We decorate shops, schools and offices, and murals by hand take our painters days. We want a machine that stands in front of a wall and paints a picture from a file by itself: a portable vertical wall painting machine.

1. Pictures up to 1.8 m high and of any length. The lower edge must be no more than 400 mm above the floor.
2. Full colour on dark walls as well as white ones, dry to the touch once the machine has moved on.
3. At least 7 m² an hour on a picture of full height.
4. Nothing may touch the wall: the machine works from 5 to 20 mm off it. Walls may be up to 100 mm out of true along a picture.
5. Works under a 2.9 m ceiling. Packed for moving, it rolls through a doorway 700 mm wide and 1.9 m high.
6. Mass 39 kg, without ink. It carries 0.5 kg of ink.
7. A lifting point on top that takes 430 N straight up.
8. Mains 230 V through a standard IEC C14 inlet, 250 W at most. If the mains fails it goes on painting for at least four hours.
9. If power is cut or the emergency stop is pressed, nothing raised may drop more than 5 mm.
10. Indoor use on hard, level floors, with plaster dust about.
11. 300 machines a year, at a works cost of no more than €5,000 each.

# The design

**What the brief asks of each motion**

Ink must reach every point of a tall, endless strip. I paint upright stripes: a carriage runs up and down, then the machine steps along the wall. A print head with a 25.4 mm swath, used in four passes, makes the step 6.35 mm.

Seven square metres an hour sets the speed. A 1.8 m stripe needs about 1.95 m of carriage run, so that both heads and the lamp pass the whole height. Going up at 500 mm/s that takes 3.9 s, and coming down at 400 mm/s 4.9 s, each plus 0.1 s for speeding up and 0.8 s for the step. Two stripes in 10.6 s cover 2 × 1.8 × 0.00635 = 0.0229 m², or 7.8 m² an hour, provided it prints both ways.

**Rolling free or running on a track**

A floor track guides well, but a 6 m picture at 3 kg/m adds 18 kg, and "any length" never ends. I let the machine roll on its own wheels. They must then do the guiding and the measuring, so both wheels of each axle are keyed to one solid C45 shaft. The TPU tyres, 130 mm across, are moulded onto aluminium hubs, then turned true to the hub's bore.

The axles stand 270 mm apart in two 12 mm milled plates, each bored for both bearings in one set-up. With half of an estimated 39 kg on one wheel, 191 N at 23.5 mm from the bearing gives 4.5 N m, or 14 MPa in the 15 mm journal. Even trebled for the shoulder and keyway, that is 42 MPa, against some 250 MPa that C45 stands in rotating bending.

A stepper with a 30:1 gearbox and a belt drives one axle. A full step is 408 / 6,000 = 0.07 mm of floor. Rolling at 3% of the weight needs 12 N, or 0.8 N m at the axle, against 5 N m rated. A servo with a floor encoder would notice a slipping tyre, but the cost aim decides for counted steps.

**A tall mast that goes through a door**

The mast top is at 2,540 mm, so it must come down for a 1.9 m doorway. In a telescopic mast the two rails would lie in different planes and the carriage couldn't cross between them. I hinge the mast 1,650 mm above the floor and split the rail there. Two hardened cones bring the halves in line and an over-centre latch pulls them shut.

Level, the 3.7 kg upper mast (estimate) turns with about 17 N m. Two nested disc springs press five friction washers with 2.8 kN: at a friction coefficient of 0.2, 2,800 × 5 × 0.2 × 0.0076 m = 21 N m, so it stays where it's let go. The lock nut sets the force. Folded, it lies on a rubber pad on the brace.

The mast is 30 × 60 mm slotted 6063 profile, so rail, stops, hinge and brackets screw into slots without machining its length. A box-section brace from the cabinet props it towards and away from the wall.

**Raising the carriage**

A screw would hold the load neatly. But one with a 13 mm core over 2.2 m whips at about 400 rpm, and 500 mm/s on a 10 mm lead needs 3,000. It couldn't fold either. A steel-corded toothed belt does both, once its tensioner is slackened.

Carriage, head and ink come to about 6 kg (estimate). Lifting them at 1 g takes 118 N, or 152 N with the turning parts, which act like another 3.5 kg (estimate). The 0.64 N m servo through 5:1 on a pulley of 100 mm a turn gives 0.64 × 5 / 0.0159 = 201 N before losses; I rate it at 180 N, with 480 N at peak.

The servo is folded back beside its gearbox, because in line the two and the brake would stick out past the base. The 0.6 N m brake sits on the gearbox input, not on the servo, so it still holds if the short servo belt breaks: 0.6 × 5 / 0.0159 = 188 N against 59 N.

Two ball blocks 63 mm apart guide the carriage. Even if the servo's full peak of 480 N acted on a 250 mm lever, as it might in an emergency stop, each block would see 480 × 250 / 63 = 1,900 N, against a rating of over 10 kN for a block of this size. The ink box sits on the room side of the rail and the head on the wall side, so their moments partly cancel.

**Keeping off an uneven wall**

The head slides 120 mm on two 12 mm miniature rails. A lead screw would put its motor in line with the stroke. A rack on the head lets the motor stand across it, behind the carriage plate. The 0.42 N m stepper on a 17-tooth pinion of module 1 gives 0.42 / 0.0085 = 49 N at standstill, rated at 35 N; a level slide needs only a few newtons. Two ultrasonic sensors, above and below the heads, measure the gap.

**White first, colour after, then light**

Dark walls need white under the colour. One head prints white and leads the colour head by 31.75 mm, a swath plus one step, so white is cured before colour lands on it. UV ink and a 395 nm lamp dry it within seconds.

The lamp hangs below the heads, so ink laid on the way down is cured on the way up, one step later. Its window is therefore wider than the 57 mm across both nozzle rows: at 84 mm it takes in a whole 25.4 mm swath behind them as well.

**Making 300 a year**

That number pays for few tools. Covers, cabinet and brackets are laser-cut and folded. Deck, cabinet, door and the larger covers are 5052, with powder coat where they need colour; small bare ones are 304. Plates that locate bearings, rails or heads are milled 6061. The tyres need a mould, and the two hinge leaves are cut from a profile of their own.

Motors, rails, chain, heads, lamp and most of the electronics are bought.

**Leads that don't cross the fold**

The drag chain hangs from a bracket below the hinge. Its two leads climb inside the brace, which is slit so that they go in with their plugs on. Tubes and leads for the head hang in a loop from the ink box.

**Putting it together and getting in again**

The axles go into one side plate and the travel drive is set in beside them; then come the end trays, the second plate, bearings, wheels and deck. The lower mast follows with its lift drive, then carriage, upper mast, belt, ink box and head. Cabinet, brace, electrics, chain, door and bottom cover come last. Holes in the deck reach the lift drive's screws, so it comes out with the mast standing.

**Check against the brief**

The model that follows still lacks the changes asked for in points 6 and 9 and the skids asked for at the end, and can't be released without them.

1. Picture height: met. The limits leave 2,110 mm of run; less 146 mm from the top of the upper nozzle face to the foot of the lamp's window, that is 1,964 mm. The lower edge is at 356 mm. Any length: nothing in the layout limits it, but straight running and counted steps along a long wall are to be tested.
2. Colour on dark walls, dry: provided for; curing to be tested.
3. Speed: met by calculation, 7.8 m² an hour with the way down slowed for point 9: two stripes take 3.9 + 4.9 + 2 × 0.9 = 10.6 s, if the step keeps to 0.8 s.
4. Wall 100 mm out of true: met with 120 mm of stroke, as long as placing the machine and its drift use up no more than the other 20 mm. Holding the gap on rough plaster is to be tested.
5. Ceiling: met, 2,617 mm with the carriage at the top, where the ink box stands above the mast. Doorway: met, 594 mm wide with the head drawn back and about 1.7 m high with the latch loop standing open.
6. Mass: missed, about 39.5 kg by estimate: 38.7 kg for the pieces as drawn and 0.8 kg for some 30 m of leads and ink tubes. The two carriage covers and the screen's bracket in 5052 instead of 304 would save 0.3 kg, and a pocket of 200 × 45 mm, 6 mm deep, in each side plate another 0.3 kg. That makes 38.9 kg, which is so close that the machine must be weighed. In steel, the deck, cabinet, door, drive cover and the base's two end trays would weigh 8.8 kg; in 5052, with door posts of 6061, they weigh 3.0 kg. The nozzle caps are magnetic, so a 1 mm steel plate is glued inside the door for them. What the catch and skids below add must be found elsewhere. Aluminium costs stiffness, so the mast's sway at each step is to be timed again. Ink: met, five 100 ml tanks.
7. Lifting point: to be tested, with the cabinet in 5052. A 3 mm plate under the roof takes the 430 N at about 50 MPa, against a yield of some 160 MPa, but the cabinet's thin floor must also pass it on to the deck. How hard its five screws pull on the 1.2 mm sheet, which is softer near the welds, has to be worked out before release.
8. Power: inlet met, 250 W to be tested. The charger takes only what the loads leave of 4 A, so 192 W at 48 V, or some 225 W from the mains; short lift peaks are to be measured. Battery: 720 Wh against an estimated 145 W is five hours, to be tested.
9. Drop: from standstill to be tested, under 2 mm by estimate. On the way down at 500 mm/s even a brake that closed at once, with 188 - 59 = 129 N, would need 5.8 mm to stop 6 kg. So the servo does the stopping, kept live by 10 mF in its drive, and the way down is slowed to 400 mm/s. The turning parts act like another 3.5 kg (estimate), so 480 - 59 = 421 N then needs 1.8 mm; the drive's reaction and the belt's stretch must fit in the other 3.2 mm, to be tested. That stop lasts 9 ms, and at the drive's limit of 16 A and 48 V it would take 6.9 J; falling from 48 to 24 V, the 10 mF give 8.6 J. That serves the stop button. If the 48 V rail itself dies on the way down, the drop is missed: the relays are still closed, and through them the 10 mF feed all the other loads too. The 24 V, whose loss calls for the stop, must last down to the empty battery's 39 V, so 3.9 J at 145 W keep it up for 27 ms, in which the carriage comes down 11 mm. The drive needs a diode ahead of it, a stop input that drops as soon as the rail before that diode does, and a brake resistor for what the lift gives back on the way down. The brake holds through the lift belt, so a broken lift belt isn't covered: that is missed. The carriage needs a sprung catch that grips the mast when the belt loses its pull, proved by a drop test. What it grips on both sides of the fold, where it fits beside the rail and how it is held off while the belt is slackened for folding have to be worked out.
10. Dust: to be tested. All rail blocks have wipers. Bare fans would blow plaster dust onto the boards and heat sinks, so all three draw their air through filters; a heat test with the filters fitted is still to be done.
11. Cost: not costed. Counted steps, untooled sheet parts and bought units serve it, but whether it stays within €5,000 is open until the bought units are quoted and the made parts priced for 300 a year.

Two weak spots remain. With the carriage at the top, the machine tips at about 8.5 degrees along the wall (estimate), which is too little. A longer base would cure that, but the mass is already over. So it needs skids just off the floor at both ends: 270 mm from the middle, against the axles' 135, they nearly double the angle but keep the machine further from corners. They must swing up for moving, or they'd catch on door sills and keep it from being tilted to steer. Their pivots, a lock that holds them down under load and their way past the handle have to be worked out. The mast also has its thin side that way and sways at each step, which is why a step takes 0.8 s.

design.py (build123d, millimetres) builds the pieces and their assembly, and ends with product, the parts list, where each made piece names the folder of its shop programs. Its other words: bodies: what moves as one, the first standing still; joins: how the copies of a body hold; joints: a tree, each at 0 in the pose drawn; after: joints that move first; holds_by: the pair that keeps a setting, or hand, or load; stops: copies that meet at the end of a range; loops: pins that close a linkage; couples: gears, screws, belts and cables; followers: pushed along until they touch; rolls: how it runs on the floor; cables: drawn only; order: each copy with the way it comes from, and how far; show: about six seconds of the product at work; along: threaded on before the wire is fixed; limp: a chain's hinge; pushed: stays until it is moved on; slings: cloth or cord fast to two bodies; in_place: wound, tied or threaded where it sits; yearly: how many are made in a year; spec: the ratings, loads, sizes and flows of such a product; turn: leaves its place by turning; drives: what moves each axis; tools: tool points with their payload; unit: two parts of one bought reducer or screw. Part 1 of 5:

FILE: design.py
"""Vertical wall printer: a wheeled base, a folding mast with a belt lift, and a print head on a rack-driven gap slide.

The wall is at -x and the machine travels along y. Each unit's pieces are built about that unit's datum.
"""
import functools
import math

from build123d import *


CUT = Mode.SUBTRACT

# ---- Standard threads and fasteners, by nominal size
PITCH = {3: 0.5, 4: 0.7, 5: 0.8, 6: 1, 8: 1.25, 10: 1.5}
TAP_DRILL = {3: 2.5, 4: 3.3, 5: 4.2, 6: 5, 8: 6.8}
CLEAR = {3: 3.4, 4: 4.5, 5: 5.5, 6: 6.6, 8: 9, 12: 12.3, 16: 16.3, 20: 20.3}
COUNTERBORE = {3: (6, 3), 4: (8, 4.4), 5: (10, 5.4)}
CLINCH = {3: (4.2, 6.3, 1.5), 4: (5.4, 7.9, 2), 5: (6.4, 8.7, 2), 6: (8.7, 11, 4)}  # hole, body, height
STANDOFF_HOLE, STANDOFF = {3: 4.2, 4: 7.1}, 10
KEY = {10: (3, 1.2), 14: (5, 2), 15: (5, 2), 17: (5, 2)}  # DIN 6885 by shaft: width, height above the shaft
MAGNET_D, MAGNET_H = 6, 3
LEAD_IN, SLIP, BEARING_GRIP, SEAT_PLAY = 0.5, 0.05, 0.005, 0.01  # bearing journals are k5 and their seats H7: only the turning ring is tight

# ---- Base
BASE_X, BASE_Y, BASE_LOW, DECK_Z = 200, 160, 46, 125
DECK_T, SIDE_T, END_T, BOTTOM_T = 2, 12, 1.5, 1
FRAME_X, FRAME_Y, FRAME_TOP = BASE_X - SIDE_T, BASE_Y - DECK_T, DECK_Z - DECK_T
SIDE_MID = BASE_X - SIDE_T / 2
DECK_ROWS, BOTTOM_ROWS = (-143, -50, 50, 143), (-100, 0, 100)
END_FLANGE, END_TAB, END_TAB_LOW = 26, 34, 86
END_SCREWS = [(133, 94), (133, 111)]
END_ROW, END_PITCH = 108, 108  # height of the handle and of the two screws beside it; their distance from the middle
END_VENTS = [(s * 160, z) for s in (-1, 1) for z in (99, 110)]
SKIRT_PLUG, SKIRT_SOCKET, SKIRT_SCREW = (-5, 82), (46, 87), (48, 62)
DECK_GROMMET, DECK_WAY = (22, -8), (158, 72)
EARTH_WAY, EARTH_WAY_Z = [(DECK_WAY[0], 0), (-END_PITCH, 0), (-END_PITCH, 70)], BASE_LOW + 2  # the base's earth lead lies on the bottom cover and goes round the travel drive
LEVEL_AT, LEVEL_SCREWS = (155, -138), [(-23, 0), (23, 0)]
HANDLE_PITCH = 120
AXLE_Y, AXLE_D, JOURNAL_D, AXLE_THREAD, AXLE_END = 135, 17, 15, 10, 247
WHEEL_D, WHEEL_W, WHEEL_X, TYRE_EDGE, TYRE_GROOVE = 130, 32, 204, 4, (5, 1.2)
HUB_D, HUB_DISH, HUB_RECESS, HUB_SEAT = 106, (42, 94, 12), 28, 26  # dish: inner and outer diameter, depth
RIDGE_D, RIDGE = 117, (6, 26)  # keeps the tyre on
AXLE_Z = WHEEL_D / 2
AXLE_BEARING = (JOURNAL_D, 28, 7)  # 6902
AXLE_FLOAT, RETAINER_PCD = 1, 37  # two screw heads hold each room-side bearing, and the wall-side ones float
AXLE_SHOULDER, AXLE_SEAT_END = BASE_X - AXLE_BEARING[2], WHEEL_X + HUB_SEAT - 1
AXLE_RELIEF = (7.8, 3)
KEY_L, WHEEL_KEY_X, SPACER_D = 16, 216, 19

# ---- Timing belts: outside diameter, teeth, pitch, flange, width of the pulleys; width and back of the belts
PULLEY_5M, BELT_5M = (30.7, 20, 5, 35, 22), (15, 1.7)

# ---- Travel drive: stepper, 30:1 planetary gearbox and a 250 mm belt
RIB_T, TRAVEL_CENTRES, TRAVEL_Z, TRAVEL_BELT_X, TRAVEL_ADJUST = 10, 75, 85, 128, 3
RIB_X = (END_PITCH - RIB_T / 2, END_PITCH + RIB_T / 2)
TRAVEL_SLOPE = math.degrees(math.asin((TRAVEL_Z - AXLE_Z) / TRAVEL_CENTRES))
TRAVEL_Y = round(AXLE_Y - TRAVEL_CENTRES * math.cos(math.radians(TRAVEL_SLOPE)), 1)
RIB_SCREWS = [(END_PITCH, 34), (END_PITCH, 92)]
TRAVEL_GEAR_L, TRAVEL_PILOT, TRAVEL_PCD, TRAVEL_RATIO = 86, 40, 52, 30
NEMA23, NEMA17, NEMA17_PILOT = 47.14, 31, 22

# ---- Mast: 30 x 60 profile with 8 mm slots; datum in its middle, on the deck
MAST_X, MAST_Y, MAST_W, MAST_D, SLOT_X = -170, -3, 60, 30, 15
MAST_FACE, MAST_EDGE = MAST_D / 2, MAST_W / 2
SLOT = [(4.1, 0), (4.1, 2.2), (8.25, 2.2), (8.25, 5.4), (4.65, 9)]  # half width, depth
MAST_VOID = [(5, 13.2), (5, 8.8), (9.4, 4.4)]
HEIGHT, FOOT_T, TOP_T, FOLD_Z = 2540, 8, 8, 1525
MAST_TOP = HEIGHT - DECK_Z - TOP_T
LOWER_L, UPPER_L = FOLD_Z - FOOT_T, MAST_TOP - FOLD_Z
CORES, CORE_THREAD = [(-SLOT_X, 0), (SLOT_X, 0)], 20
RAIL_LOWER, RAIL_UPPER, RAIL_PITCH, RAIL_END, RAIL_SEAT = 1430, 870, 60, 12, 9.7  # HGR15, its holes counted from the fold
STRIP_W, STRIP_T, BLOCK_H = 12, 5, 28
LEAF_L, LEAF_T, KNUCKLE_D, KNUCKLE_Y, HINGE_PIN, FOLD = 90, 8, 20, 22, 10, 180
LEAF_RIB, LEAF_POCKET = (21, 14, 46), (13, 40)  # rib: height, length at that height, run-out
FINGER, FINGER_ROOM, HINGE_WASHER_T = 8.5, 13.5, 1
KNUCKLE_X = 3 * FINGER + 2.5 * HINGE_WASHER_T
FRICTION_XS = [k * (FINGER + HINGE_WASHER_T) for k in range(-2, 3)]  # a washer fills every gap between the fingers, each picked for a push fit
SPRING_SEAT = KNUCKLE_X + HINGE_WASHER_T
HINGE_SPRING, HINGE_SPRING_FLAT, HINGE_SPRING_FREE = 2.8, 2.5, 3  # the lock nut is drawn up until the half-folded mast stays put
LEAF_SCREWS = [(s * SLOT_X, z) for s in (-1, 1) for z in (24, 72)]
JOINT_PIN_D, JOINT_PIN_SHANK, JOINT_PIN_NOSE, JOINT_TAPER = 8, 14, 7, 15  # two hardened cones hold the rails in line without play
JOINT_BUSH_D, JOINT_BUSH_L, GLUE_PLAY = 10, 8, 0.06
CATCH_T, CATCH_SCREWS, KEEPER_SCREWS, CATCH_WIRE, CATCH_OPEN, LOOP_OPEN = 3, (-19, -39), (33, 51), 2.5, 100, 130
CATCH_PIVOT, LOOP_PIVOT, KEEPER_SEAT = (-8, 9), (-29, 8), (20, 8)  # the loop pulls 1 inside the lever's pivot, 5 degrees past centre
CHAIN_BRACKET_Z, CHAIN_BRACKET_H, CHAIN_BAR_H, CHAIN_BRACKET_T, CHAIN_TAB_SCREWS = 1417, 66, 16, 3, (8, 27)
CHAIN_TIE_HOLES, BELT_REST_X, BELT_REST_D, CABLE_CLIP_Z = [(-12, 58), (12, 58)], (36, 76), 14, 1385
STOP_W, STOP_D, STOP_BLOCK_D, STOP_BLOCK_L, STOP_BLOCK_SCREWS, BUFFER_D, BUFFER_L = 20, 22, 27, 42, [(0, 18), (0, 35)], 20, 20
LOCK_SEAT, LOCK_WAY = 6, 9  # for transport a screw pins the carriage to the lower stop block
LIMIT_RUN, LIMIT_MAGNET_W, LIMIT_MAGNET_H = 15, 13, 5  # a limit opens this far before its buffer; full speed stops in 13 at 1 g

# ---- Lift drive: servo folded back beside a 5:1 planetary gearbox, whose input shaft carries the brake
BELT_X, BELT_Y, DRIVE_Z, SERVO_CENTRES, SERVO_BELT_Y, LIFT_RATIO = 54, -4, 39, 52.5, -108, 5
SERVO_X = BELT_X - SERVO_CENTRES
FOOT_X, FOOT_Y = (-MAST_EDGE, 80), (-146, MAST_FACE)
FOOT_SCREWS = [(x, y) for x in (-4, 60) for y in (-36, SERVO_BELT_Y)]
GEAR_PLATE_Y, SERVO_PLATE_Y, BRAKE_PLATE_Y = (-26, -16), (-96, -88), (-128, -120)
DRIVE_PLATE_X, DRIVE_PLATE_TOP, DRIVE_PLATE_SCREWS = (34, 78), 62, (39, 73)
LIFT_GEAR_L, LIFT_PILOT, LIFT_PCD, LIFT_SHAFT_OUT, LIFT_SHAFT_IN = 60, 26, 34, 40, 48
SERVO_L, SERVO_PILOT, SERVO_PCD, SERVO_FLANGE = 70, 50, 70, 8
SERVO_TAKE_UP, SERVO_SLACK = 1.2, 2  # the servo slides out to tension its belt, and in to fit it
SERVO_OUTLETS, SERVO_OUTLET = {"power": (9, -24), "encoder": (-9, -52)}, (14, 14, 17)
BRAKE_D, BRAKE_L, BRAKE_PCD, BRAKE_HUB, BRAKE_WAY = 48, 14, 40, 18, (18, SERVO_BELT_Y)
HOUSING_W, HOUSING_BACK, HOUSING_WALL, HOUSING_Z, HOUSING_SCREWS = 44, 14.5, 7, (8.5, 54), [(BELT_X + x, 14.5) for x in (-7, 7)]
BELT_KEEPER_R, KEEPER_PIN_D = 18, 5  # 1 behind the belt, whose teeth are 2 high: slack, it stays in mesh
COVER_T, COVER_H, COVER_ROWS, COVER_NOTCH, COUPLER_X = 1.2, 75, (-28, -80), (50, 36), 8
BELT_GUARD = (11, 19)  # the slots for the belt, from the pulley's axis

# ---- Idler, from the top of the mast
CHEEK_W, CHEEK_H, CHEEK_T, CHEEK_GAP, IDLER_DROP, IDLER_L = 46, 81, 8, 24, 36, 52.4
IDLER_BEARING, IDLER_WAY, IDLER_FLOAT = (10, 22, 6), 18, 0.2  # 6900
TOP_NOTCH = (7, 22)
BEARING_PLATE, BEARING_PLATE_PITCH, CHEEK_SCREWS = (42, 52, 8), (28, 34), (-7, 7)

# ---- Cabinet: datum at the middle of the back wall's lower edge
CAB_X, CAB_D, CAB_H, CAB_T, CAB_LIP = BASE_X, 100, 487, 1.2, 18
CAB_Y = MAST_Y + MAST_FACE
CAB_BOLTS = [(-175, 22), (-175, 70), (70, 24), (70, 80), (175, 44)]
SIDE_WINDOW, WALL_WINDOW = ((48, 56), (58, 76)), ((46, 34), (54, 50))
FAN_AT, FAN, FAN_PITCH, FAN_HOLE, FAN_GUARD_T, FILTER_T = (132, 420), (80, 25), 71.5, 76, 1.6, 5
SUPPLY_AT, SUPPLY_PITCH = (132, 264), (50, 150)
INLET_AT, INLET_HOLE, INLET_PITCH, EARTH_AT = (163, 51), (28, 48), 60, (103, 54)
BACK_SOCKETS, TOP_SOCKET, SCREEN_SOCKETS = [(40, 104), (40, 128)], (88, 64), [(112, 64), (132, 64)]
STOP_AT, POWER_AT, TOP_HANDLE_Y = (180, 68), (154, 66), 58
BACKING_T, BACKING_X, BACKING_Y, BACKING_FLANGE = 3, (74, 150), (3, 80, 96), 14
ANGLE_L, ANGLE_T, ANGLE_HOLE = 32, 3, 20
DOOR_T, DOOR_GAP, DOOR_FLANGE, DOOR_OPEN = 1, 1.5, 14, 95
DOOR_X, DOOR_Z = CAB_X - CAB_LIP - DOOR_GAP, (CAB_LIP + DOOR_GAP, CAB_H - CAB_LIP - DOOR_GAP)
PIVOT_D, PIVOT_L, PIVOT_THREAD_L, POST_D, POST_BEVEL = 4, 3, 17, 14, 1
DOOR_PIVOT = CAB_T + POST_D / 2  # the pivot posts are welded along the lips too
PIVOT_AT, DOOR_STOP_AT = (DOOR_PIVOT - DOOR_X, CAB_D - DOOR_PIVOT), (164, CAB_D - DOOR_FLANGE - 5)
DOOR_PLAY, POST_ROOM = 0.2, 1.2  # the door rides on the shoulders of its pivot screws, which set its play, clear of all four posts
POST_L = DOOR_Z[0] - CAB_T - POST_ROOM
LATCH_AT, LATCH_SCREWS, LATCH_HOLE, DOOR_EARTH = (143, 266), [(0, -22), (0, -50)], 20, (-150, 150)
STAY_D, STAY_RING, EYE_R, EYE_WIRE, EYE_H = 1.6, 6.5, 8, 3, 18
STAY_DROP = EYE_R - (EYE_WIRE + STAY_D) / 2
STAY_Z = CAB_H - CAB_T - BACKING_T - EYE_H - STAY_DROP
STAY_ON_DOOR, STAY_ON_ROOF = (-40, STAY_Z - STAY_DROP), (40, 58)
CAPS_AT, CAP_PLATE_AT, CAP_PLATE = [(100, 330), (100, 400)], (100, 365), (56, 128, 1)  # the print heads' caps are kept on a steel plate on the door's inside
BACKPLATE_X, BACKPLATE_Z, BACKPLATE_T = (-181, 72), (146, 464), 3
BACKPLATE_SCREWS = [(x, z) for x in (-175, 65) for z in (153, 457)]
BACKPLATE_FACE, UNIT_FLANGE = STANDOFF + BACKPLATE_T, 2
UNITS = {  # middles, size and screw pattern of the bought units on the mounting plate
    "Computer": ([(-107, 414)], (124, 100, 36), (116, 80)),
    "Servo drive": ([(-110, 321)], (118, 80, 28), (110, 50)),
    "Stepper driver": ([(-110, 240)], (118, 76, 34), (110, 50)),
    "Converter 24 V": ([(8, 254)], (74, 74, 32), (66, 50)),
    "Converter 12 V": ([(8, 326)], (74, 60, 24), (66, 40)),
    "Battery charger": ([(-110, 174)], (118, 48, 44), (110, 30)),
    "Stop relay": ([(34, 166), (-16, 166)], (48, 32, 40), (40, 0)),
    "Precharge resistor": ([(8, 199)], (66, 18, 16), (58, 0)),
}
BOARD_T, BOARD_HOLE = 1.6, 3.2
CONTROL_AT, CONTROL_SIZE, CONTROL_PITCH = (8, 409), (100, 100), (92, 92)
CONTROL_PLUGS = {"supply": (-35, -42), "relay": (-24, -42), "coils": (-7, -42), "stop": (11, -42), "fan": (24, -42), "light": (34, -42), "brake": (44, -14), "heads": (-44, 14),
                 "carriage": (-29, 42), "servo": (-5, 42), "stepper": (14.5, 42), "pendant": (30.5, 42), "computer": (50, 18)}
BATTERY_AT, BATTERY, STRAP_W, STRAP_T, STRAP_FOOT = (-64, 46), (180, 76, 130), 30, 1.5, 18
BATTERY_END = BATTERY_AT[0] + BATTERY[0] / 2
STRAP_SCREWS = [(BATTERY_AT[0] + s * (BATTERY[0] / 2 + 11), BATTERY_AT[1]) for s in (-1, 1)]

# ---- Brace and screen: datum where the brace's middle meets its foot, z along the brace
BRACE_X, BRACE_W, BRACE_D, BRACE_WALL, BRACE_LEAN, BRACE_TOP = 146, 60, 40, 2, 25, 1345
BRACE_FOOT_X, BRACE_FOOT_T = (92, 199), 6
BRACE_Z = DECK_Z + CAB_H + BRACE_FOOT_T
BRACE_L = round((BRACE_TOP - BRACE_Z) / math.cos(math.radians(BRACE_LEAN)))
BRACE_FOOT_SCREWS, BRACE_HEEL_SCREW = [(190, 12), (190, 29)], (101, 32)
BRACE_BOLTS = [(SLOT_X, 1178), (-SLOT_X, 1204)]  # on the mast
SLIT_W, SLIT_FROM, EDGING_TO, TIE_AT, TIE_PITCH, TIE_SIZE, TIE_CUT, ACCESS_D = 8, 50, 290, (-16, 226), 175, (12, 26), 4, 12
FOLD_BUFFER_D, FOLD_BUFFER_H = 18, 2 * KNUCKLE_Y - BRACE_D
SCREEN_AT, SCREEN_STAND, SCREEN_BRACKET, SCREEN_BRACKET_T, VESA = 357, 24, (96, 92), 2, 75
SCREEN, SCREEN_BACK, SCREEN_GLASS, GLASS_ROOM = (292, 196, 12), 16, (256, 152), 1.2
SCREEN_NUTS, RIVET_NUT_D, SCREEN_SLOT = [(0, -30), (0, 30)], 7, 58

# ---- Carriage: datum on the mast side of its plate, over the rail, at half height
CARRIAGE_Z, LIFT, GAP = 315, (-20, 2120), (-105, 15)
PLATE_X, PLATE_Z, PLATE_T, SADDLE_X, SADDLE_T = (-90, 147), 63, 8, (-19, 43), 8
LIFT_BLOCKS, LIFT_BLOCK_PITCH, SADDLE_GROOVE = (-31.5, 31.5), 26, (15, 6.5)
STOP_BAR_X, STOP_BAR_L, LIMIT_Y, LIMIT_Z = 2 * SLOT_X, 60, 23, 14
STOP_BAR_SCREWS = [(STOP_BAR_X, z) for z in (-22, 22)]
GAP_RAILS, GAP_BLOCK_X, GAP_BLOCK_PITCH, GAP_BLOCK_H = (-43, 43), -71.5, (20, 20), 13  # MGN12H
PINION_AT, STOP_PIN_AT, STOP_PIN_D, HOME_AT = (-55, -8), (-81, -23), 5, (-29, 22)
PLATE_WAY, PLATE_WAY_W = (124, 50), 14  # open at the top edge, so that leads are laid in with their plugs on
MODULE, PINION_TEETH, PINION_W, PINION_HUB, PINION_BORE, PINION_SET, BACKLASH = 1, 17, 8, (14, 8), 5, 12, 0.1
ANCHOR_T, ANCHOR_H, ANCHOR_L, ANCHOR_Z, TENSIONER_Z, ANCHOR_SCREWS, TENSION_Y, TENSION_RELIEF = 10, 30, 60.5, -48, -6, (-9, 9), 22, 18
TENSION_WAY = (-4, 18)  # down to tension the belt, up to slacken it for the fold, which first draws each strand 6.5 longer
CLAMP_PITCH, CLAMP_T = (20, 18), 6
CASE_T, MOTOR_CASE, BOARD_CASE = 1, (-21, 41), (98, 33)  # open end and depth of the two covers
CASE_SCREWS = (-48, -30, 112, 136)
GAP_BOARD_AT, GAP_BOARD_SIZE, GAP_BOARD_PITCH, PILLAR = (122, -6), (44, 100), (36, 92), 8
GAP_PLUGS = {"supply": (-4, 17), "motor": (-2, -45), "lamp": (-12, 32), "upper sensor": (2, 32), "lower sensor": (14, 32), "laser": (-5, 43), "stirrer": (6, 43),
             "home": (17, 9), "upper limit": (17, -3), "lower limit": (17, -15)}
ARM_XS, ARM_T, ARM_L, ARM_ROOT, ARM_TIP, ARM_SCREWS = (106, 143), 8, 191, 51, 16, (-41, -16)

# ---- Drag chain: 15 x 30 inside, five links to the half turn; the top eight never bend
CHAIN_X, CHAIN_Y, CHAIN_W, CHAIN_H = -58, -4, 40, 20
LINK, LINK_TURN = 30.5, 36
LINKS_DOWN, LINKS_BENT, LINKS, LINKS_STILL, STRIPE_LINKS = 43, 5, 49, 8, 22
CHAIN_END_SCREWS, CHAIN_BLOCK_H = [(-9, 20), (9, 20)], 16

# ---- Ink box: datum under the middle of its floor
INK_AT, INK_X, INK_Y, INK_H, INK_T = (-61.5, -167, 383), 38, 97, 112, 1.5
LID_T, LID_SKIRT, LID_PLAY, LID_SCREW, LID_BACK_SCREW = 1.2, 23, 0.8, (24, 99), (82, 99)
PANEL, PANEL_Z, PANEL_PITCH, PANEL_WINDOW, HEAD_BOARD_PITCH = (156, 72, 3), 43, (144, 56), (130, 58), (112, 44)
TANK, TANK_X, TANK_CAP_X, TANK_CAP_D, TANK_CAP_H, TANK_OUTLET_X = (50, 33, 68), -11, -18, 20, 14, 7
TANK_YS = [-78 + 33.5 * k for k in range(5)]
RACK_SCREWS, INK_EXIT, INK_ENTRY, GROMMET_HOLE, LAY_IN_W = [(-61, 81), (39, 81)], (3, 79.5), (0, 85), 16, 6
INK_ROWS = (TANK_YS[0], 79)
PARTITION_T, PARTITION_X, PARTITION_END, PARTITION_ROOF = 1.2, 15.5, 74.2, (-63, 76)  # walls the head board off from the tanks
INK_VENTS, INK_VENT = [(27.5, -50 + 22 * k) for k in range(4)], (18, 7)  # under the board
BOX_FAN_AT, BOX_FAN, BOX_FAN_PITCH, BOX_FAN_HOLE = (8, 43), (40, 10), 32, 35
STIRRER_D, STIRRER_L = 12, 24

# ---- Head: datum at half height, where its face meets the plane of the slide plate
HEAD_X, HEAD_L, HEAD_Z, HEAD_T, HEAD_SIDE_T, HEAD_FRONT_T = -449, 204, 68, 2, 1.5, 1
HEAD_WIDE, HEAD_SLIM, HEAD_STEP = -105, -91, (66, 92)
HEAD_IN = HEAD_Z - HEAD_T
SLIDE_X, SLIDE_T = (57, 234), 6
SHELL_SCREWS = [(x, z) for x in (70, 164) for z in (-55, 55)]
SKEW_SCREWS = [(x, z) for x in (79, 155) for z in (-60, 60)]  # push against the shell screws' pull: they square the nozzle rows to the lift from outside
SLIDE_HOLES, SHELL_HOLE, FRONT_HOLE = [(x, z) for x in (62, 106, 142) for z in (-26, 26)], (25, 28), (28, -52)
GAP_RAIL_X, GAP_RAIL_L, GAP_RAIL_HOLES, GAP_RAIL_SEAT = 62, 170, [10 + 25 * k for k in range(7)], 3.5  # MGN12
RACK_X, RACK_W, RACK_H, RACK_HOLES, RACK_HOLE_Z = (-127, 23), 10, 10, (-117, -52, 13), 5
NOZZLE_T, NOZZLE_WINDOW, NOZZLE_RELIEF = 8, (34, 36), (20, 1)
NOZZLE_SPOTS = [(NOZZLE_T / 2, y) for y in (-28, -76)]
SWATH, PASSES, COLOUR_Y = 25.4, 4, -32
STRIPE_STEP = SWATH / PASSES
PRINT_HEADS = [(COLOUR_Y, 31), (COLOUR_Y - SWATH - STRIPE_STEP, -31)]  # white leads by one step more than a swath, so it is cured before colour lands on it
PRINT_HEAD_SCREWS, PRINT_HEAD_DOWELS, DOWEL_D, DOWEL_L = [(22, 0), (-22, 12), (-22, -12)], [(22, 12), (-22, 0)], 4, 10
DAMPERS, DAMPER_X = (-15, -5, 5, 15), 42
GUARD, GUARD_BEVEL, GUARD_WINDOW, GUARD_PITCH = (56, 58, 3), 2, (28, 30), (43, 45)
FRONT_ROWS, FRONT_LAP_X, HEAD_ENTRY = (-42, 42), 54, (-62, -45)
HOOD_X, HOOD_Y, HOOD_H, HOOD_T, HOOD_FOOT, HOOD_OPEN, HOOD_ROWS = (29, 174), (-70, -19), 27, 1.2, 12, 81, (108, 164)
HOOD_FEET = (HOOD_Y[0] - 7, HOOD_Y[1] + 7)
FAR_FOOT, NEAR_FOOT = ([(x, y) for x in HOOD_ROWS] for y in HOOD_FEET)
SIDE_COVER_SCREWS = [(x, HOOD_FEET[0]) for x in (124, HOOD_ROWS[1])]  # under the head, behind the lamp
SENSOR_X, SENSOR_YS, SENSOR_H, SENSOR_T, SENSOR_SCREWS = 60, (-33, -91), 13, 1.5, [(-12, -6), (-12, 6)]
LAMP_X, LAMP_Y, LAMP_H, LAMP_SCREWS, SHIELD_T = (14, 116), (-79, 9), 42, [(26, -12), (88, -64)], 1
LAMP_WINDOW = (84, 20)  # spans both heads and a whole swath behind them: what is laid going down is cured coming up
LASER_AT, LASER_BLOCK, LASER_D, LASER_SCREWS = (116, -50), (24, 26, 13), 9, [(-7, -8.5), (7, 8.5)]

# ---- Datums, and what follows from them
FACING = {"+Z": Rot(0, 0, 0), "-Z": Rot(180, 0, 0), "+Y": Rot(-90, 0, 0), "-Y": Rot(90, 0, 0), "+X": Rot(0, 90, 90), "-X": Rot(0, -90, -90)}
CARRIAGE_X, CARRIAGE_Y = MAST_X - SLOT_X, MAST_Y - MAST_FACE - BLOCK_H - SADDLE_T
BASE = Pos(0, 0, 0)
MAST = Pos(MAST_X, MAST_Y, DECK_Z)
HINGE = MAST * Pos(0, MAST_FACE, FOLD_Z)
CATCH = MAST * Pos(-MAST_EDGE, 0, FOLD_Z) * FACING["-X"]
TOP = MAST * Pos(0, 0, MAST_TOP)
IDLER = TOP * Pos(BELT_X, BELT_Y, -IDLER_DROP)
CABINET = Pos(0, CAB_Y, DECK_Z)
LATCH = CABINET * Pos(LATCH_AT[0], CAB_D, LATCH_AT[1])
BRACE = Pos(BRACE_X, CAB_Y + BRACE_D / 2, BRACE_Z) * Rot(0, -BRACE_LEAN, 0)
DISPLAY = BRACE * Pos(BRACE_W / 2, 0, SCREEN_AT) * FACING["+X"]
CARRIAGE = Pos(CARRIAGE_X, CARRIAGE_Y, CARRIAGE_Z)
INK = Pos(*INK_AT)
HEAD = Pos(HEAD_X, CARRIAGE_Y - PLATE_T - GAP_BLOCK_H - SLIDE_T, CARRIAGE_Z)
TO_HEAD = CARRIAGE_X - HEAD_X
RACK_AT = (PINION_AT[0] + TO_HEAD, SLIDE_T, PINION_AT[1] + MODULE * PINION_TEETH / 2)
GAP_STOPS = [(STOP_PIN_AT[0] + TO_HEAD + end + math.copysign(STOP_PIN_D / 2 + 3.5, end), STOP_PIN_AT[1]) for end in GAP]
HOME_MAGNET = (HOME_AT[0] + TO_HEAD + GAP[0] + 2, HOME_AT[1])
STOP_ZS = [CARRIAGE_Z - DECK_Z + end + math.copysign(STOP_BAR_L / 2 + BUFFER_L, end) for end in LIFT]
LIMIT_ZS = [CARRIAGE_Z - DECK_Z + end + math.copysign(LIMIT_Z, end) for end in LIFT]
LOCK_AT = (STOP_BAR_X, -STOP_BAR_L / 2 - BUFFER_L - LOCK_SEAT)
STEP_TURN = round(math.degrees(STRIPE_STEP / (WHEEL_D / 2)), 1)
DRIVE_SCREWS = [(x, sum(y) / 2) for x in DRIVE_PLATE_SCREWS for y in (GEAR_PLATE_Y, SERVO_PLATE_Y, BRAKE_PLATE_Y)]
DECK_GROMMETS = [DECK_GROMMET, DECK_WAY, (MAST_X + BRAKE_WAY[0], MAST_Y + BRAKE_WAY[1])]
ANCHOR_X, ANCHOR_BELT_Y = SLOT_X + BELT_X + PULLEY_5M[0] / 2 + BELT_5M[1], MAST_Y + BELT_Y - CARRIAGE_Y
ARM_Z = INK_AT[2] - CARRIAGE_Z
INK_SCREWS = [(CARRIAGE_X + x - INK_AT[0], y) for x in ARM_XS for y in INK_ROWS]
LINK_ANGLES = [LINK_TURN * min(max(k + 1 - LINKS_DOWN, 0), LINKS_BENT) for k in range(LINKS)]
CHAIN_PINS = [Vector(CHAIN_X, CHAIN_Y, DECK_Z + CHAIN_BRACKET_Z)]
for turn in LINK_ANGLES:
    CHAIN_PINS.append(CHAIN_PINS[-1] + Vector(0, 0, -LINK).rotate(Axis.X, -turn))
CHAIN_END = CHAIN_PINS[-1] - CARRIAGE.position
CHAIN_BLOCK_T = round(-CHAIN_END.Y - CHAIN_H / 2 - PLATE_T, 2)


# ---- Features. A spot is (y, z) on an x face, (x, z) on a y face, (x, y) on a z face; a way such as "+Z" is where a face looks.

def both(size):
    return -size, size


def grid(u, v, at=(0, 0)):
    """The corners of a rectangular pattern."""
    return sorted({(at[0] + a * u / 2, at[1] + b * v / 2) for a in (-1, 1) for b in (-1, 1)})


def bolt_circle(d, at=(0, 0)):
    return grid(d / math.sqrt(2), d / math.sqrt(2), at)


def shifted(spots, at):
    return [(u + at[0], v + at[1]) for u, v in spots]


def point(axis, level, spot):
    return {"X": (level, *spot), "Y": (spot[0], level, spot[1]), "Z": (*spot, level)}[axis]


def seats(way, level, spots):
    return [Pos(*point(way[1], level, spot)) * FACING[way] for spot in spots]


def push(sketch, axis, span, mode=Mode.ADD):
    """Extrudes a sketch along an axis, from one level to the other."""
    low, high = sorted(span)
    plane = {"X": Plane.YZ.offset(low), "Y": Plane.XZ.offset(-high), "Z": Plane.XY.offset(low)}[axis]
    extrude(plane * sketch, amount=high - low, dir=plane.z_dir, mode=mode)


def block(x, y, z, mode=Mode.ADD):
    with Locations(tuple(sum(span) / 2 for span in (x, y, z))):
        Box(*(abs(b - a) for a, b in (x, y, z)), mode=mode)


def pads(axis, spots, size, radius, span, mode=Mode.ADD):
    with BuildSketch() as s:
        with Locations(*spots):
            RectangleRounded(*size[:2], radius)
    push(s.sketch, axis, span, mode)


def prism(axis, corners, span, radius=0, mode=Mode.ADD):
    with BuildSketch() as s:
        Polygon(*corners, align=None)
        if radius:
            fillet(s.vertices(), radius)
    push(s.sketch, axis, span, mode)


def rods(axis, spots, d, span, mode=Mode.ADD):
    with Locations(*seats("+" + axis, sum(span) / 2, spots)):
        Cylinder(d / 2, abs(span[1] - span[0]), mode=mode)


def disc(d, low, high, mode=Mode.ADD):
    rods("Z", [(0, 0)], d, (low, high), mode)


def hexagon(flats, low, high, mode=Mode.ADD):
    with BuildSketch() as s:
        RegularPolygon(flats / 2, 6, major_radius=False)
    push(s.sketch, "Z", (low, high), mode)


def holes(axis, spots, d, span):
    rods(axis, spots, d, span, CUT)


def slots(axis, spots, length, d, span, turn=0, mode=CUT):
    with BuildSketch() as s:
        with Locations(*spots):
            SlotOverall(length, d, rotation=turn)
    push(s.sketch, axis, span, mode)


def bores(way, level, spots, d, depth):
    with Locations(*seats(way, level, spots)):
        Cylinder(d / 2, depth, align=(Align.CENTER, Align.CENTER, Align.MAX), mode=CUT)


def tapped(way, level, spots, size, depth):
    """Blind threads, drilled three pitches deeper."""
    bores(way, level, spots, size, depth)
    bores(way, level, spots, TAP_DRILL[size], depth + 3 * PITCH[size])


def sinks(way, level, spots, d, depth):
    with Locations(*seats(way, level, spots)):
        Cone(d / 2 - depth, d / 2, depth, align=(Align.CENTER, Align.CENTER, Align.MAX), mode=CUT)


def countersunk(way, level, spots, size, through):
    bores(way, level, spots, CLEAR[size], through)
    sinks(way, level, spots, 2.24 * size, 0.62 * size)  # ISO 10642


def counterbored(way, level, spots, size, through):
    bores(way, level, spots, CLEAR[size], through)
    bores(way, level, spots, *COUNTERBORE[size])


def seat(way, level, spots, d, depth):
    """A bearing, pin or pilot seat with its lead-in."""
    bores(way, level, spots, d, depth)
    sinks(way, level, spots, d + 2 * LEAD_IN, 2 * LEAD_IN)


def folded(axis, line, t, span):
    """Sheet bent along a line of corners, with an inside radius of one thickness; the metal lies to the left of the line."""
    near = [Vector(p) for p in line]
    left = [(b - a).normalized().rotate(Axis.Z, 90) for a, b in zip(near, near[1:])]
    far = [p + (a + b) * t / (1 + a.dot(b)) for p, a, b in zip(near, left[:1] + left, left + left[-1:])]
    with BuildSketch() as s:
        Polygon(*near, *far[::-1], align=None)
        for k in range(1, len(near) - 1):
            outer, inner = (near[k], far[k]) if left[k - 1].cross(left[k]).Z > 0 else (far[k], near[k])
            fillet(s.vertices().sort_by_distance(outer)[0], 2 * t)
            fillet(s.vertices().sort_by_distance(inner)[0], t)
    push(s.sketch, axis, span)


def turned(profile):
    """Revolves (radius, z) corners about z."""
    with BuildSketch(Plane.XZ) as s:
        Polygon(*profile, align=None)
    revolve(s.sketch, Axis.Z)


def keyed_bore(d, span):
    width, height = KEY[d]
    disc(d, *span, CUT)
    block(both(width / 2), (0, d / 2 + height + 0.3), span, CUT)


def shaft_key(d, middle, length):
    width, height = KEY[d]
    slots("Y", [(0, middle)], length, width, (0, d / 2 + height), 90, Mode.ADD)


# ---- Base

def side_plate(seat_depth):
    pads("X", [(0, (BASE_LOW + FRAME_TOP) / 2)], (2 * FRAME_Y, FRAME_TOP - BASE_LOW), 3, both(SIDE_T / 2))
    axles = grid(2 * AXLE_Y, 0, (0, AXLE_Z))
    holes("X", axles, AXLE_BEARING[1] - 3, both(SIDE_T))
    seat("+X", SIDE_T / 2, axles, AXLE_BEARING[1] + SEAT_PLAY, seat_depth)
    counterbored("+X", SIDE_T / 2, [(s * y, z) for s in (-1, 1) for y, z in END_SCREWS], 5, SIDE_T)
    tapped("+Z", FRAME_TOP, [(0, y) for y in DECK_ROWS], 5, 10)
    tapped("-Z", BASE_LOW, [(0, y) for y in BOTTOM_ROWS], 4, 9)


def retainer_screws():
    return [spot for y in both(AXLE_Y) for spot in bolt_circle(RETAINER_PCD, (y, AXLE_Z))[::3]]


def make_wall_side_plate():
    with BuildPart() as p:
        side_plate(AXLE_BEARING[2] + AXLE_FLOAT)
    return p.part


def make_room_side_plate():
    with BuildPart() as p:
        side_plate(AXLE_BEARING[2])
        holes("X", retainer_screws(), 5, both(SIDE_T))
    return p.part


def end_tray():
    """The web, deck flange and two tabs that join the side plates."""
    flat = FRAME_X - 2 * END_T
    folded("X", [(0, BASE_LOW), (0, FRAME_TOP), (-END_FLANGE, FRAME_TOP)], END_T, both(flat - 1))
    block(both(flat), (-END_T, 0), (BASE_LOW, FRAME_TOP - 2 * END_T - 1))
    folded("Z", [(FRAME_X, -END_TAB), (FRAME_X, 0), (-FRAME_X, 0), (-FRAME_X, -END_TAB)], END_T, (END_TAB_LOW, FRAME_TOP - 2 * END_T - 1))
    holes("X", shifted(END_SCREWS, (-FRAME_Y, 0)), CLINCH[5][0], both(BASE_X))
    bores("+Z", FRAME_TOP, [(0, DECK_ROWS[-1] - FRAME_Y)], CLINCH[5][0], END_T)


def make_end_panel():
    with BuildPart() as p:
        end_tray()
        holes("Y", grid(HANDLE_PITCH, 0, (0, END_ROW)), CLEAR[6], both(END_T))
        slots("Y", [(x, END_ROW) for x in (4 - END_PITCH, 0, END_PITCH - 4)], 16, CLEAR[5], both(END_T))
        slots("Y", END_VENTS, 38, 4, both(END_T))
    return p.part


def make_cross_beam():
    with BuildPart() as p:  # behind the skirt
        end_tray()
        holes("Y", [(-x, z) for x, z in (SKIRT_PLUG, SKIRT_SOCKET)], 26, both(END_T))
        holes("Y", [(-SKIRT_SCREW[0], SKIRT_SCREW[1])], CLINCH[5][0], both(END_T))
        bores("+Z", FRAME_TOP, [(-x, -y - FRAME_Y) for x, y in shifted(LEVEL_SCREWS, LEVEL_AT)], CLINCH[3][0], END_T)
    return p.part


def make_deck():
    with BuildPart() as p:
        folded("X", [(BASE_Y, DECK_Z), (-BASE_Y, DECK_Z), (-BASE_Y, BASE_LOW)], DECK_T, both(BASE_X))
        top, skirt = (FRAME_TOP, DECK_Z), (-BASE_Y, -FRAME_Y)
        holes("Z", [(x, y) for x in both(SIDE_MID) for y in DECK_ROWS] + grid(0, 2 * DECK_ROWS[-1]) + RIB_SCREWS, CLEAR[5], top)
        holes("Z", shifted(FOOT_SCREWS, (MAST_X, MAST_Y)), CLEAR[6], top)
        holes("Z", shifted(CAB_BOLTS, (0, CAB_Y)), CLINCH[6][0], top)
        holes("Z", shifted(STRAP_SCREWS, (0, CAB_Y)), CLINCH[4][0], top)
        holes("Z", shifted(LEVEL_SCREWS, LEVEL_AT), CLEAR[3], top)
        holes("Z", shifted(DRIVE_SCREWS, (MAST_X, MAST_Y)), 10, top)  # the lift drive comes out with the mast standing
        holes("Z", DECK_GROMMETS, GROMMET_HOLE, top)
        holes("Z", shifted([PIVOT_AT], (0, CAB_Y)), 10, top)  # the door's lower pivot goes in from below
        holes("Y", [SKIRT_PLUG], GROMMET_HOLE, skirt)
        holes("Y", [SKIRT_SOCKET], CLEAR[16], skirt)
        holes("Y", [SKIRT_SCREW], CLEAR[5], skirt)
    return p.part


def make_bottom_cover():
    with BuildPart() as p:
        pads("Z", [(0, 0)], (2 * BASE_X, 2 * FRAME_Y - 1), 3, (-BOTTOM_T, 0))
        holes("Z", [(x, y) for x in both(SIDE_MID) for y in BOTTOM_ROWS], CLEAR[4], both(BOTTOM_T))
    return p.part


def make_axle():
    bar, journal, wheel, thread, relief = AXLE_D / 2, (JOURNAL_D + BEARING_GRIP) / 2, (JOURNAL_D - SLIP) / 2, AXLE_THREAD / 2, AXLE_RELIEF[0] / 2
    run_out = AXLE_SEAT_END + AXLE_RELIEF[1]
    end = [(bar, AXLE_SHOULDER), (journal, AXLE_SHOULDER), (journal, BASE_X), (wheel, BASE_X + 1), (wheel, AXLE_SEAT_END - LEAD_IN), (wheel - LEAD_IN, AXLE_SEAT_END),
           (relief, AXLE_SEAT_END), (relief, run_out), (thread, run_out), (thread, AXLE_END - 1), (thread - 1, AXLE_END), (0, AXLE_END)]
    with BuildPart() as p:
        turned([(r, -z) for r, z in end[::-1]] + end)
        for z, d in ((-WHEEL_KEY_X, JOURNAL_D), (WHEEL_KEY_X, JOURNAL_D), (TRAVEL_BELT_X, AXLE_D)):
            width, height = KEY[d]
            slots("Y", [(0, z)], KEY_L, width, (d / 2 + height - width, d), 90)
    return p.part


def make_wheel_hub():
    inner, outer, depth = HUB_DISH
    with BuildPart() as p:
        disc(HUB_D, 0, WHEEL_W)
        disc(RIDGE_D, *RIDGE)
        with BuildSketch(mode=Mode.PRIVATE) as dish:
            Circle(outer / 2)
            Circle(inner / 2, mode=CUT)
        for span in ((0, depth), (WHEEL_W - depth, WHEEL_W)):
            push(dish.sketch, "Z", span, CUT)
        seat("+Z", WHEEL_W, [(0, 0)], HUB_RECESS, WHEEL_W - HUB_SEAT)
        seat("-Z", 0, [(0, 0)], JOURNAL_D, HUB_SEAT)
        keyed_bore(JOURNAL_D, (0, HUB_SEAT))
    return p.part


def make_tyre():
    (width, depth), tread = TYRE_GROOVE, WHEEL_D / 2
    with BuildPart() as p:  # the tread is the travel's only guide and measure: it is turned true to the hub's bore
        with BuildSketch(Plane.XZ) as s:
            Polygon((HUB_D / 2, 0), (tread, 0), (tread, (WHEEL_W - width) / 2), (tread - depth, WHEEL_W / 2), (tread, (WHEEL_W + width) / 2),
                    (tread, WHEEL_W), (HUB_D / 2, WHEEL_W), align=None)
            fillet([s.vertices().sort_by_distance((tread, z))[0] for z in (0, WHEEL_W)], TYRE_EDGE)
        revolve(axis=Axis.Z)
        disc(RIDGE_D, *RIDGE, CUT)
    return p.part


def make_wheel_spacer():
    with BuildPart() as p:
        disc(SPACER_D, 0, WHEEL_X - BASE_X)
        disc(JOURNAL_D + 0.2, 0, WHEEL_X - BASE_X, CUT)
    return p.part


def make_travel_motor_plate():
    end, notch, middle = FRAME_Y - END_T, FRAME_Y - END_FLANGE - 6, (TRAVEL_Y, TRAVEL_Z)
    with BuildPart() as p:
        with BuildSketch(Plane.YZ) as s:
            Polygon((24, 52), (102, 52), (102, 92), (end, 92), (end, FRAME_TOP - 7), (notch, FRAME_TOP - 7), (notch, FRAME_TOP), (24, FRAME_TOP), align=None)
            fillet([s.vertices().sort_by_distance(corner)[0] for corner in ((102, 92), (notch, FRAME_TOP - 7))], 6.5)
        extrude(amount=RIB_T / 2, both=True)
        slots("X", [middle], TRAVEL_PILOT + 0.2 + TRAVEL_ADJUST, TRAVEL_PILOT + 0.2, both(RIB_T))
        slots("X", bolt_circle(TRAVEL_PCD, middle), CLEAR[5] + TRAVEL_ADJUST, CLEAR[5], both(RIB_T))
        tapped("+Z", FRAME_TOP, [(0, y) for _, y in RIB_SCREWS], 5, 10)
        tapped("+Y", end, [(0, END_ROW)], 5, 10)
    return p.part


# ---- Mast and lift drive

def mast_section():
    with BuildSketch() as s:
        RectangleRounded(MAST_W, MAST_D, 2)
        mouths = [Pos(x, side * MAST_FACE) * Rot(0, 0, 90 + 90 * side) for x in both(SLOT_X) for side in (-1, 1)]
        with Locations(*mouths, *[Pos(side * MAST_EDGE, 0) * Rot(0, 0, 90 * side) for side in (-1, 1)]):
            Polygon(*SLOT, *[(-x, y) for x, y in SLOT[::-1]], align=None, mode=CUT)
        half = [(x, -y) for x, y in MAST_VOID] + MAST_VOID[::-1]
        Polygon(*half, *[(-x, -y) for x, y in half], align=None, mode=CUT)
        with Locations(*CORES):
            Circle(TAP_DRILL[8] / 2, mode=CUT)
        with GridLocations(MAST_W - 6.8, MAST_D - 6.8, 2, 2):
            RectangleRounded(3.6, 3.6, 0.8, mode=CUT)
    return s.sketch


def make_lower_mast():
    with BuildPart() as p:
        push(mast_section(), "Z", (0, LOWER_L))
        bores("-Z", 0, CORES, 8, CORE_THREAD)
        bores("+Z", LOWER_L, CORES, JOINT_PIN_D, JOINT_PIN_SHANK)
    return p.part


def make_upper_mast():
    with BuildPart() as p:
        push(mast_section(), "Z", (0, UPPER_L))
        bores("+Z", UPPER_L, CORES, 8, CORE_THREAD)
        bores("-Z", 0, CORES, JOINT_BUSH_D, JOINT_BUSH_L + 1)
        with Locations(*seats("+Z", JOINT_BUSH_L + 1, CORES)):  # the drill's point
            Cone(JOINT_BUSH_D / 2, 0, 0.3 * JOINT_BUSH_D, align=(Align.CENTER, Align.CENTER, Align.MIN), mode=CUT)
    return p.part


def make_stop_block():
    with BuildPart() as p:
        block(both(STOP_W / 2), (-STOP_BLOCK_D, 0), (0, STOP_BLOCK_L))
        counterbored("-Y", -STOP_BLOCK_D, STOP_BLOCK_SCREWS, 5, STOP_BLOCK_D)
        seat("-Y", -STOP_BLOCK_D, [(0, LOCK_SEAT)], 7, LOCK_WAY)
        tapped("-Z", 0, [(0, -STOP_D / 2)], 6, 10)
    return p.part


def rail_holes(length):
    return [(0, z) for z in range(RAIL_END, length, RAIL_PITCH)]


def nut_strip(length):
    with BuildPart() as p:
        block(both(STRIP_W / 2), (0, STRIP_T), (1, length - 1))
        holes("Y", rail_holes(length), 4, (0, STRIP_T))
    return p.part


def make_lower_nut_strip():
    return nut_strip(RAIL_LOWER)


def make_upper_nut_strip():
    return nut_strip(RAIL_UPPER)


def make_mast_foot():
    with BuildPart() as p:
        pads("Z", [(sum(FOOT_X) / 2, sum(FOOT_Y) / 2)], (FOOT_X[1] - FOOT_X[0], FOOT_Y[1] - FOOT_Y[0]), 2, (0, FOOT_T))
        slots("Z", [(FOOT_X[0], y - MAST_Y) for y in DECK_ROWS[:2]], 26, 14, (0, FOOT_T))  # room for two deck screws
        block((FOOT_X[0], FOOT_X[0] + 13), (FOOT_Y[0], DECK_ROWS[0] - MAST_Y), (0, FOOT_T), CUT)
        countersunk("-Z", 0, CORES, 8, FOOT_T)
        countersunk("-Z", 0, DRIVE_SCREWS, 4, FOOT_T)
        holes("Z", FOOT_SCREWS, 6, (0, FOOT_T))
        holes("Z", [BRAKE_WAY], 22, (0, FOOT_T))
        for way, x in zip(("-X", "+X"), FOOT_X):
            tapped(way, x, [(y, FOOT_T / 2) for y in COVER_ROWS], 3, 8)
        tapped("-Y", FOOT_Y[0], [(COUPLER_X, FOOT_T / 2)], 3, 8)
    return p.part


def drive_plate(y, left=DRIVE_PLATE_X[0], top=DRIVE_PLATE_TOP):
    """A plate that stands on the mast foot."""
    block((left, DRIVE_PLATE_X[1]), y, (FOOT_T, top))
    tapped("-Z", FOOT_T, [(x, sum(y) / 2) for x in DRIVE_PLATE_SCREWS], 4, 10)


def make_gearbox_plate():
    (front, back), middle = GEAR_PLATE_Y, (BELT_X, DRIVE_Z)
    with BuildPart() as p:
        drive_plate(GEAR_PLATE_Y)
        seat("-Y", front, [middle], LIFT_PILOT, 3.5)
        holes("Y", [middle], 16, GEAR_PLATE_Y)
        counterbored("+Y", back, bolt_circle(LIFT_PCD, middle), 4, back - front)
        holes("Y", HOUSING_SCREWS, 4, GEAR_PLATE_Y)
    return p.part


def make_pulley_housing():
    length, floor = (GEAR_PLATE_Y[1], HOUSING_BACK), HOUSING_BACK - HOUSING_WALL
    with BuildPart() as p:  # its bearing takes two thirds of the belt's pull off the gearbox, and its wall keeps the belt in mesh
        block([BELT_X + x for x in both(HOUSING_W / 2)], length, HOUSING_Z)
        slots("Y", [(BELT_X, DRIVE_Z + BELT_KEEPER_R)], 4 * BELT_KEEPER_R, 2 * BELT_KEEPER_R, (length[0], floor), 90)
        seat("-Y", floor, [(BELT_X, DRIVE_Z)], IDLER_BEARING[1] + SEAT_PLAY, HOUSING_WALL)
        counterbored("+Y", HOUSING_BACK, HOUSING_SCREWS, 4, length[1] - length[0])
    return p.part


def make_servo_plate():
    way, middle = SERVO_TAKE_UP + SERVO_SLACK, (SERVO_X + (SERVO_SLACK - SERVO_TAKE_UP) / 2, DRIVE_Z)
    with BuildPart() as p:  # 60 mm servo flange
        drive_plate(SERVO_PLATE_Y, FOOT_X[0] + 0.5, 71)
        slots("Y", [middle], SERVO_PILOT + 0.1 + way, SERVO_PILOT + 0.1, SERVO_PLATE_Y)
        slots("Y", bolt_circle(SERVO_PCD, middle), CLEAR[5] + way, CLEAR[5], SERVO_PLATE_Y)
        seat("+Y", SERVO_PLATE_Y[1], [(BELT_X, DRIVE_Z)], LIFT_PILOT, 8)
    return p.part


def brake_screws(at=(0, 0)):
    return bolt_circle(BRAKE_PCD, at)


def make_brake_plate():
    width = BRAKE_HUB + 2
    with BuildPart() as p:  # open above for the hub's set screw
        drive_plate(BRAKE_PLATE_Y)
        slots("Y", [(BELT_X, DRIVE_Z + width)], 3 * width, width, BRAKE_PLATE_Y, 90)
        holes("Y", brake_screws((BELT_X, DRIVE_Z)), 3, BRAKE_PLATE_Y)
    return p.part

def make_drive_cover():
    left, right, front, back, t = FOOT_X[0] - COVER_T, FOOT_X[1] + COVER_T, FOOT_Y[0] - COVER_T, -MAST_FACE - 1, COVER_T
    with BuildPart() as p:
        folded("Y", [(right, 0), (right, COVER_H), (left, COVER_H), (left, 0)], t, (front + 2 * t, back))
        folded("X", [(back, COVER_H), (front, COVER_H), (front, 0)], t, (left + 3 * t, right - 3 * t))
        block((left, right), (front, front + t), (0, COVER_H - 3 * t))
        folded("Y", [(right, 0), (right, COVER_H), (BELT_X - BELT_GUARD[0], COVER_H)], t, (back, MAST_FACE - 1))  # guards the pulley
        block([BELT_X + x for x in BELT_GUARD], (BELT_Y - BELT_5M[0] / 2 - 3, MAST_FACE), (COVER_H - t, COVER_H), CUT)
        holes("X", [(y, FOOT_T / 2) for y in COVER_ROWS], CLEAR[3], (left, right))
        bores("-Y", front, [(COUPLER_X, FOOT_T / 2)], CLEAR[3], t)
        pads("X", [(back, DRIVE_Z)], (2 * COVER_NOTCH[0], COVER_NOTCH[1]), 3, (left, left + t), CUT)  # the servo's two outlets stand in it
    return p.part


def leaf_profile():
    height, flat, run_out = LEAF_RIB
    with BuildSketch() as s:
        Polygon((0, 0), (height, 0), (height, flat), (LEAF_T, run_out), (LEAF_T, LEAF_L), (0, LEAF_L), align=None)
        with Locations((KNUCKLE_Y, 0)):
            Circle(KNUCKLE_D / 2)
    return s.sketch


def finger_gaps():
    """Room for the other leaf's three fingers and for the washers, and the depth that it is cut to."""
    width, pitch = FINGER + 2 * HINGE_WASHER_T, 2 * (FINGER + HINGE_WASHER_T)
    with BuildSketch() as s:
        for k, beyond in enumerate((0, 0, 0, 5)):
            with Locations((KNUCKLE_X + (width - beyond) / 2 - k * pitch, -1)):
                RectangleRounded(width + beyond, 2 * FINGER_ROOM + 2, 3.3)
    return s.sketch, KNUCKLE_Y - KNUCKLE_D / 2 - 0.5


def screw_pockets():
    """Two pockets that leave three ribs, and their floor."""
    width, length = LEAF_POCKET
    with BuildSketch() as s:
        with Locations(*shifted(LEAF_SCREWS[::2], (0, (length - width) / 2))):
            RectangleRounded(width, length, 4)
    return s.sketch, LEAF_T


def make_hinge_leaf():
    with BuildPart() as p:
        push(leaf_profile(), "X", both(MAST_EDGE))
        for sketch, floor in (finger_gaps(), screw_pockets()):
            push(sketch, "Y", (floor, KNUCKLE_Y + KNUCKLE_D), CUT)
        holes("X", [(KNUCKLE_Y, 0)], HINGE_PIN, both(MAST_EDGE))
        holes("Y", LEAF_SCREWS, CLEAR[6], (0, LEAF_T))
    return p.part


def make_top_plate():
    end, width = BELT_X + CHEEK_W / 2, CHEEK_GAP + 2 * CHEEK_T
    with BuildPart() as p:
        pads("Z", [((end - MAST_EDGE) / 2, BELT_Y)], (end + MAST_EDGE, width), 2, (0, TOP_T))
        pads("Z", [(end, BELT_Y)], (2 * TOP_NOTCH[0], TOP_NOTCH[1]), 6.5, (0, TOP_T), CUT)
        countersunk("+Z", TOP_T, CORES, 8, TOP_T)
        countersunk("+Z", TOP_T, grid(2 * CHEEK_SCREWS[1], CHEEK_GAP + CHEEK_T - 2, (BELT_X, BELT_Y)), 3, TOP_T)
    return p.part


def make_idler_cheek():
    with BuildPart() as p:
        block(both(CHEEK_W / 2), (0, CHEEK_T), (IDLER_DROP - CHEEK_H, IDLER_DROP))
        holes("Y", [(0, 0)], IDLER_WAY, (0, CHEEK_T))
        holes("Y", grid(*BEARING_PLATE_PITCH), 4, (0, CHEEK_T))
        holes("Y", [(0, BELT_KEEPER_R + KEEPER_PIN_D / 2)], KEEPER_PIN_D + 0.1, (0, CHEEK_T))  # for the pin that keeps the belt on
        tapped("+Z", IDLER_DROP, [(x, CHEEK_T / 2 - 1) for x in CHEEK_SCREWS], 3, 9)
    return p.part


def make_bearing_plate():
    t = BEARING_PLATE[2]
    with BuildPart() as p:
        pads("Y", [(0, 0)], BEARING_PLATE, 4, (0, t))
        holes("Y", [(0, 0)], IDLER_WAY, (0, t))
        seat("-Y", 0, [(0, 0)], IDLER_BEARING[1] + SEAT_PLAY, IDLER_BEARING[2] + 2 * IDLER_FLOAT)
        counterbored("+Y", t, grid(*BEARING_PLATE_PITCH), 4, t)
    return p.part


def make_idler_shaft():
    with BuildPart() as p:
        disc(IDLER_BEARING[0] + BEARING_GRIP, *both(IDLER_L / 2))
        chamfer(p.edges().filter_by(GeomType.CIRCLE), LEAD_IN)
    return p.part


def make_mast_angle():
    with BuildPart() as p:
        folded("X", [(0, ANGLE_L), (0, 0), (ANGLE_L, 0)], ANGLE_T, both(MAST_EDGE))
        for axis in "YZ":
            holes(axis, grid(2 * SLOT_X, 0, (0, ANGLE_HOLE)), CLEAR[6], (0, ANGLE_T))
    return p.part


def make_chain_bracket():
    t, middle = CHAIN_BRACKET_T, CHAIN_X - MAST_X
    left, right, back = middle - CHAIN_W / 2 - 2 * t, middle + CHAIN_W / 2 + 2 * t, MAST_FACE + t
    with BuildPart() as p:
        folded("Z", [(right, -5), (right, back), (MAST_EDGE, back), (MAST_EDGE, -9)], t, (0, CHAIN_BAR_H))
        folded("Z", [(right, -5), (right, back), (left + 2 * t, back)], t, (CHAIN_BAR_H, CHAIN_BAR_H + 4))
        folded("Z", [(right, -5), (right, back), (left, back), (left, -5)], t, (CHAIN_BAR_H + 4, CHAIN_BRACKET_H))
        block((MAST_EDGE, MAST_EDGE + t), (-9, 9), (0, sum(CHAIN_TAB_SCREWS)))
        bores("-X", MAST_EDGE, [(0, z) for z in CHAIN_TAB_SCREWS], CLEAR[5], t)
        bores("+Y", back, shifted(CHAIN_END_SCREWS, (middle, 0)), CLINCH[4][0], t)
        bores("+Y", back, shifted(CHAIN_TIE_HOLES, (middle, 0)), CLEAR[4], t)
    return p.part


# ---- Cabinet, brace and screen

def make_cabinet_shell():
    lip, wall = CAB_X - CAB_LIP, (0, CAB_T)
    with BuildPart() as p:
        folded("Z", [(-lip, CAB_D), (-CAB_X, CAB_D), (-CAB_X, 0), (CAB_X, 0), (CAB_X, CAB_D), (lip, CAB_D)], CAB_T, (CAB_T, CAB_H - CAB_T))
        holes("Y", [FAN_AT], FAN_HOLE, wall)
        holes("Y", grid(FAN_PITCH, FAN_PITCH, FAN_AT) + grid(*SUPPLY_PITCH, SUPPLY_AT), CLEAR[4], wall)
        holes("Y", [EARTH_AT], CLEAR[5], wall)
        holes("Y", BACK_SOCKETS, CLEAR[16], wall)  # M16 x 1 sockets
        pads("Y", [INLET_AT], INLET_HOLE, 2, wall, CUT)  # IEC 60320 C14 module
        holes("Y", grid(0, INLET_PITCH, INLET_AT), CLINCH[3][0], wall)
        holes("Y", BACKPLATE_SCREWS, STANDOFF_HOLE[4], wall)
        for side, (middle, size) in ((1, SIDE_WINDOW), (-1, WALL_WINDOW)):
            pads("X", [middle], size, 2, (side * CAB_X, side * (CAB_X - CAB_T)), CUT)
    return p.part


def cabinet_end(line, sheet):
    """A top or floor sheet, with its lip between the shell's lips."""
    lip = CAB_X - CAB_LIP - 0.2
    pads("Z", [(0, CAB_D / 2)], (2 * CAB_X, CAB_D), 2 * CAB_T, sheet)
    block(both(lip + CAB_T), (CAB_D - 3 * CAB_T, CAB_D), sheet, CUT)
    folded("X", line, CAB_T, both(lip))
    holes("Z", [PIVOT_AT], CLEAR[6], sheet)  # the door's pivots are driven from outside


def make_cabinet_top():
    sheet = (-CAB_T, 0)
    with BuildPart() as p:
        cabinet_end([(CAB_D, -CAB_LIP), (CAB_D, 0), (0, 0)], sheet)
        holes("Z", [STOP_AT], CLEAR[16], sheet)
        holes("Z", [TOP_SOCKET], CLEAR[20], sheet)
        holes("Z", SCREEN_SOCKETS + [POWER_AT], CLEAR[12], sheet)
        holes("Z", grid(HANDLE_PITCH, 0, (0, TOP_HANDLE_Y)), CLEAR[6], sheet)
        holes("Z", grid(2 * SLOT_X, 0, (MAST_X, ANGLE_HOLE)), CLINCH[6][0], sheet)
        holes("Z", BRACE_FOOT_SCREWS, CLINCH[5][0], sheet)
        holes("Z", [BRACE_HEEL_SCREW], CLEAR[5], sheet)
    return p.part
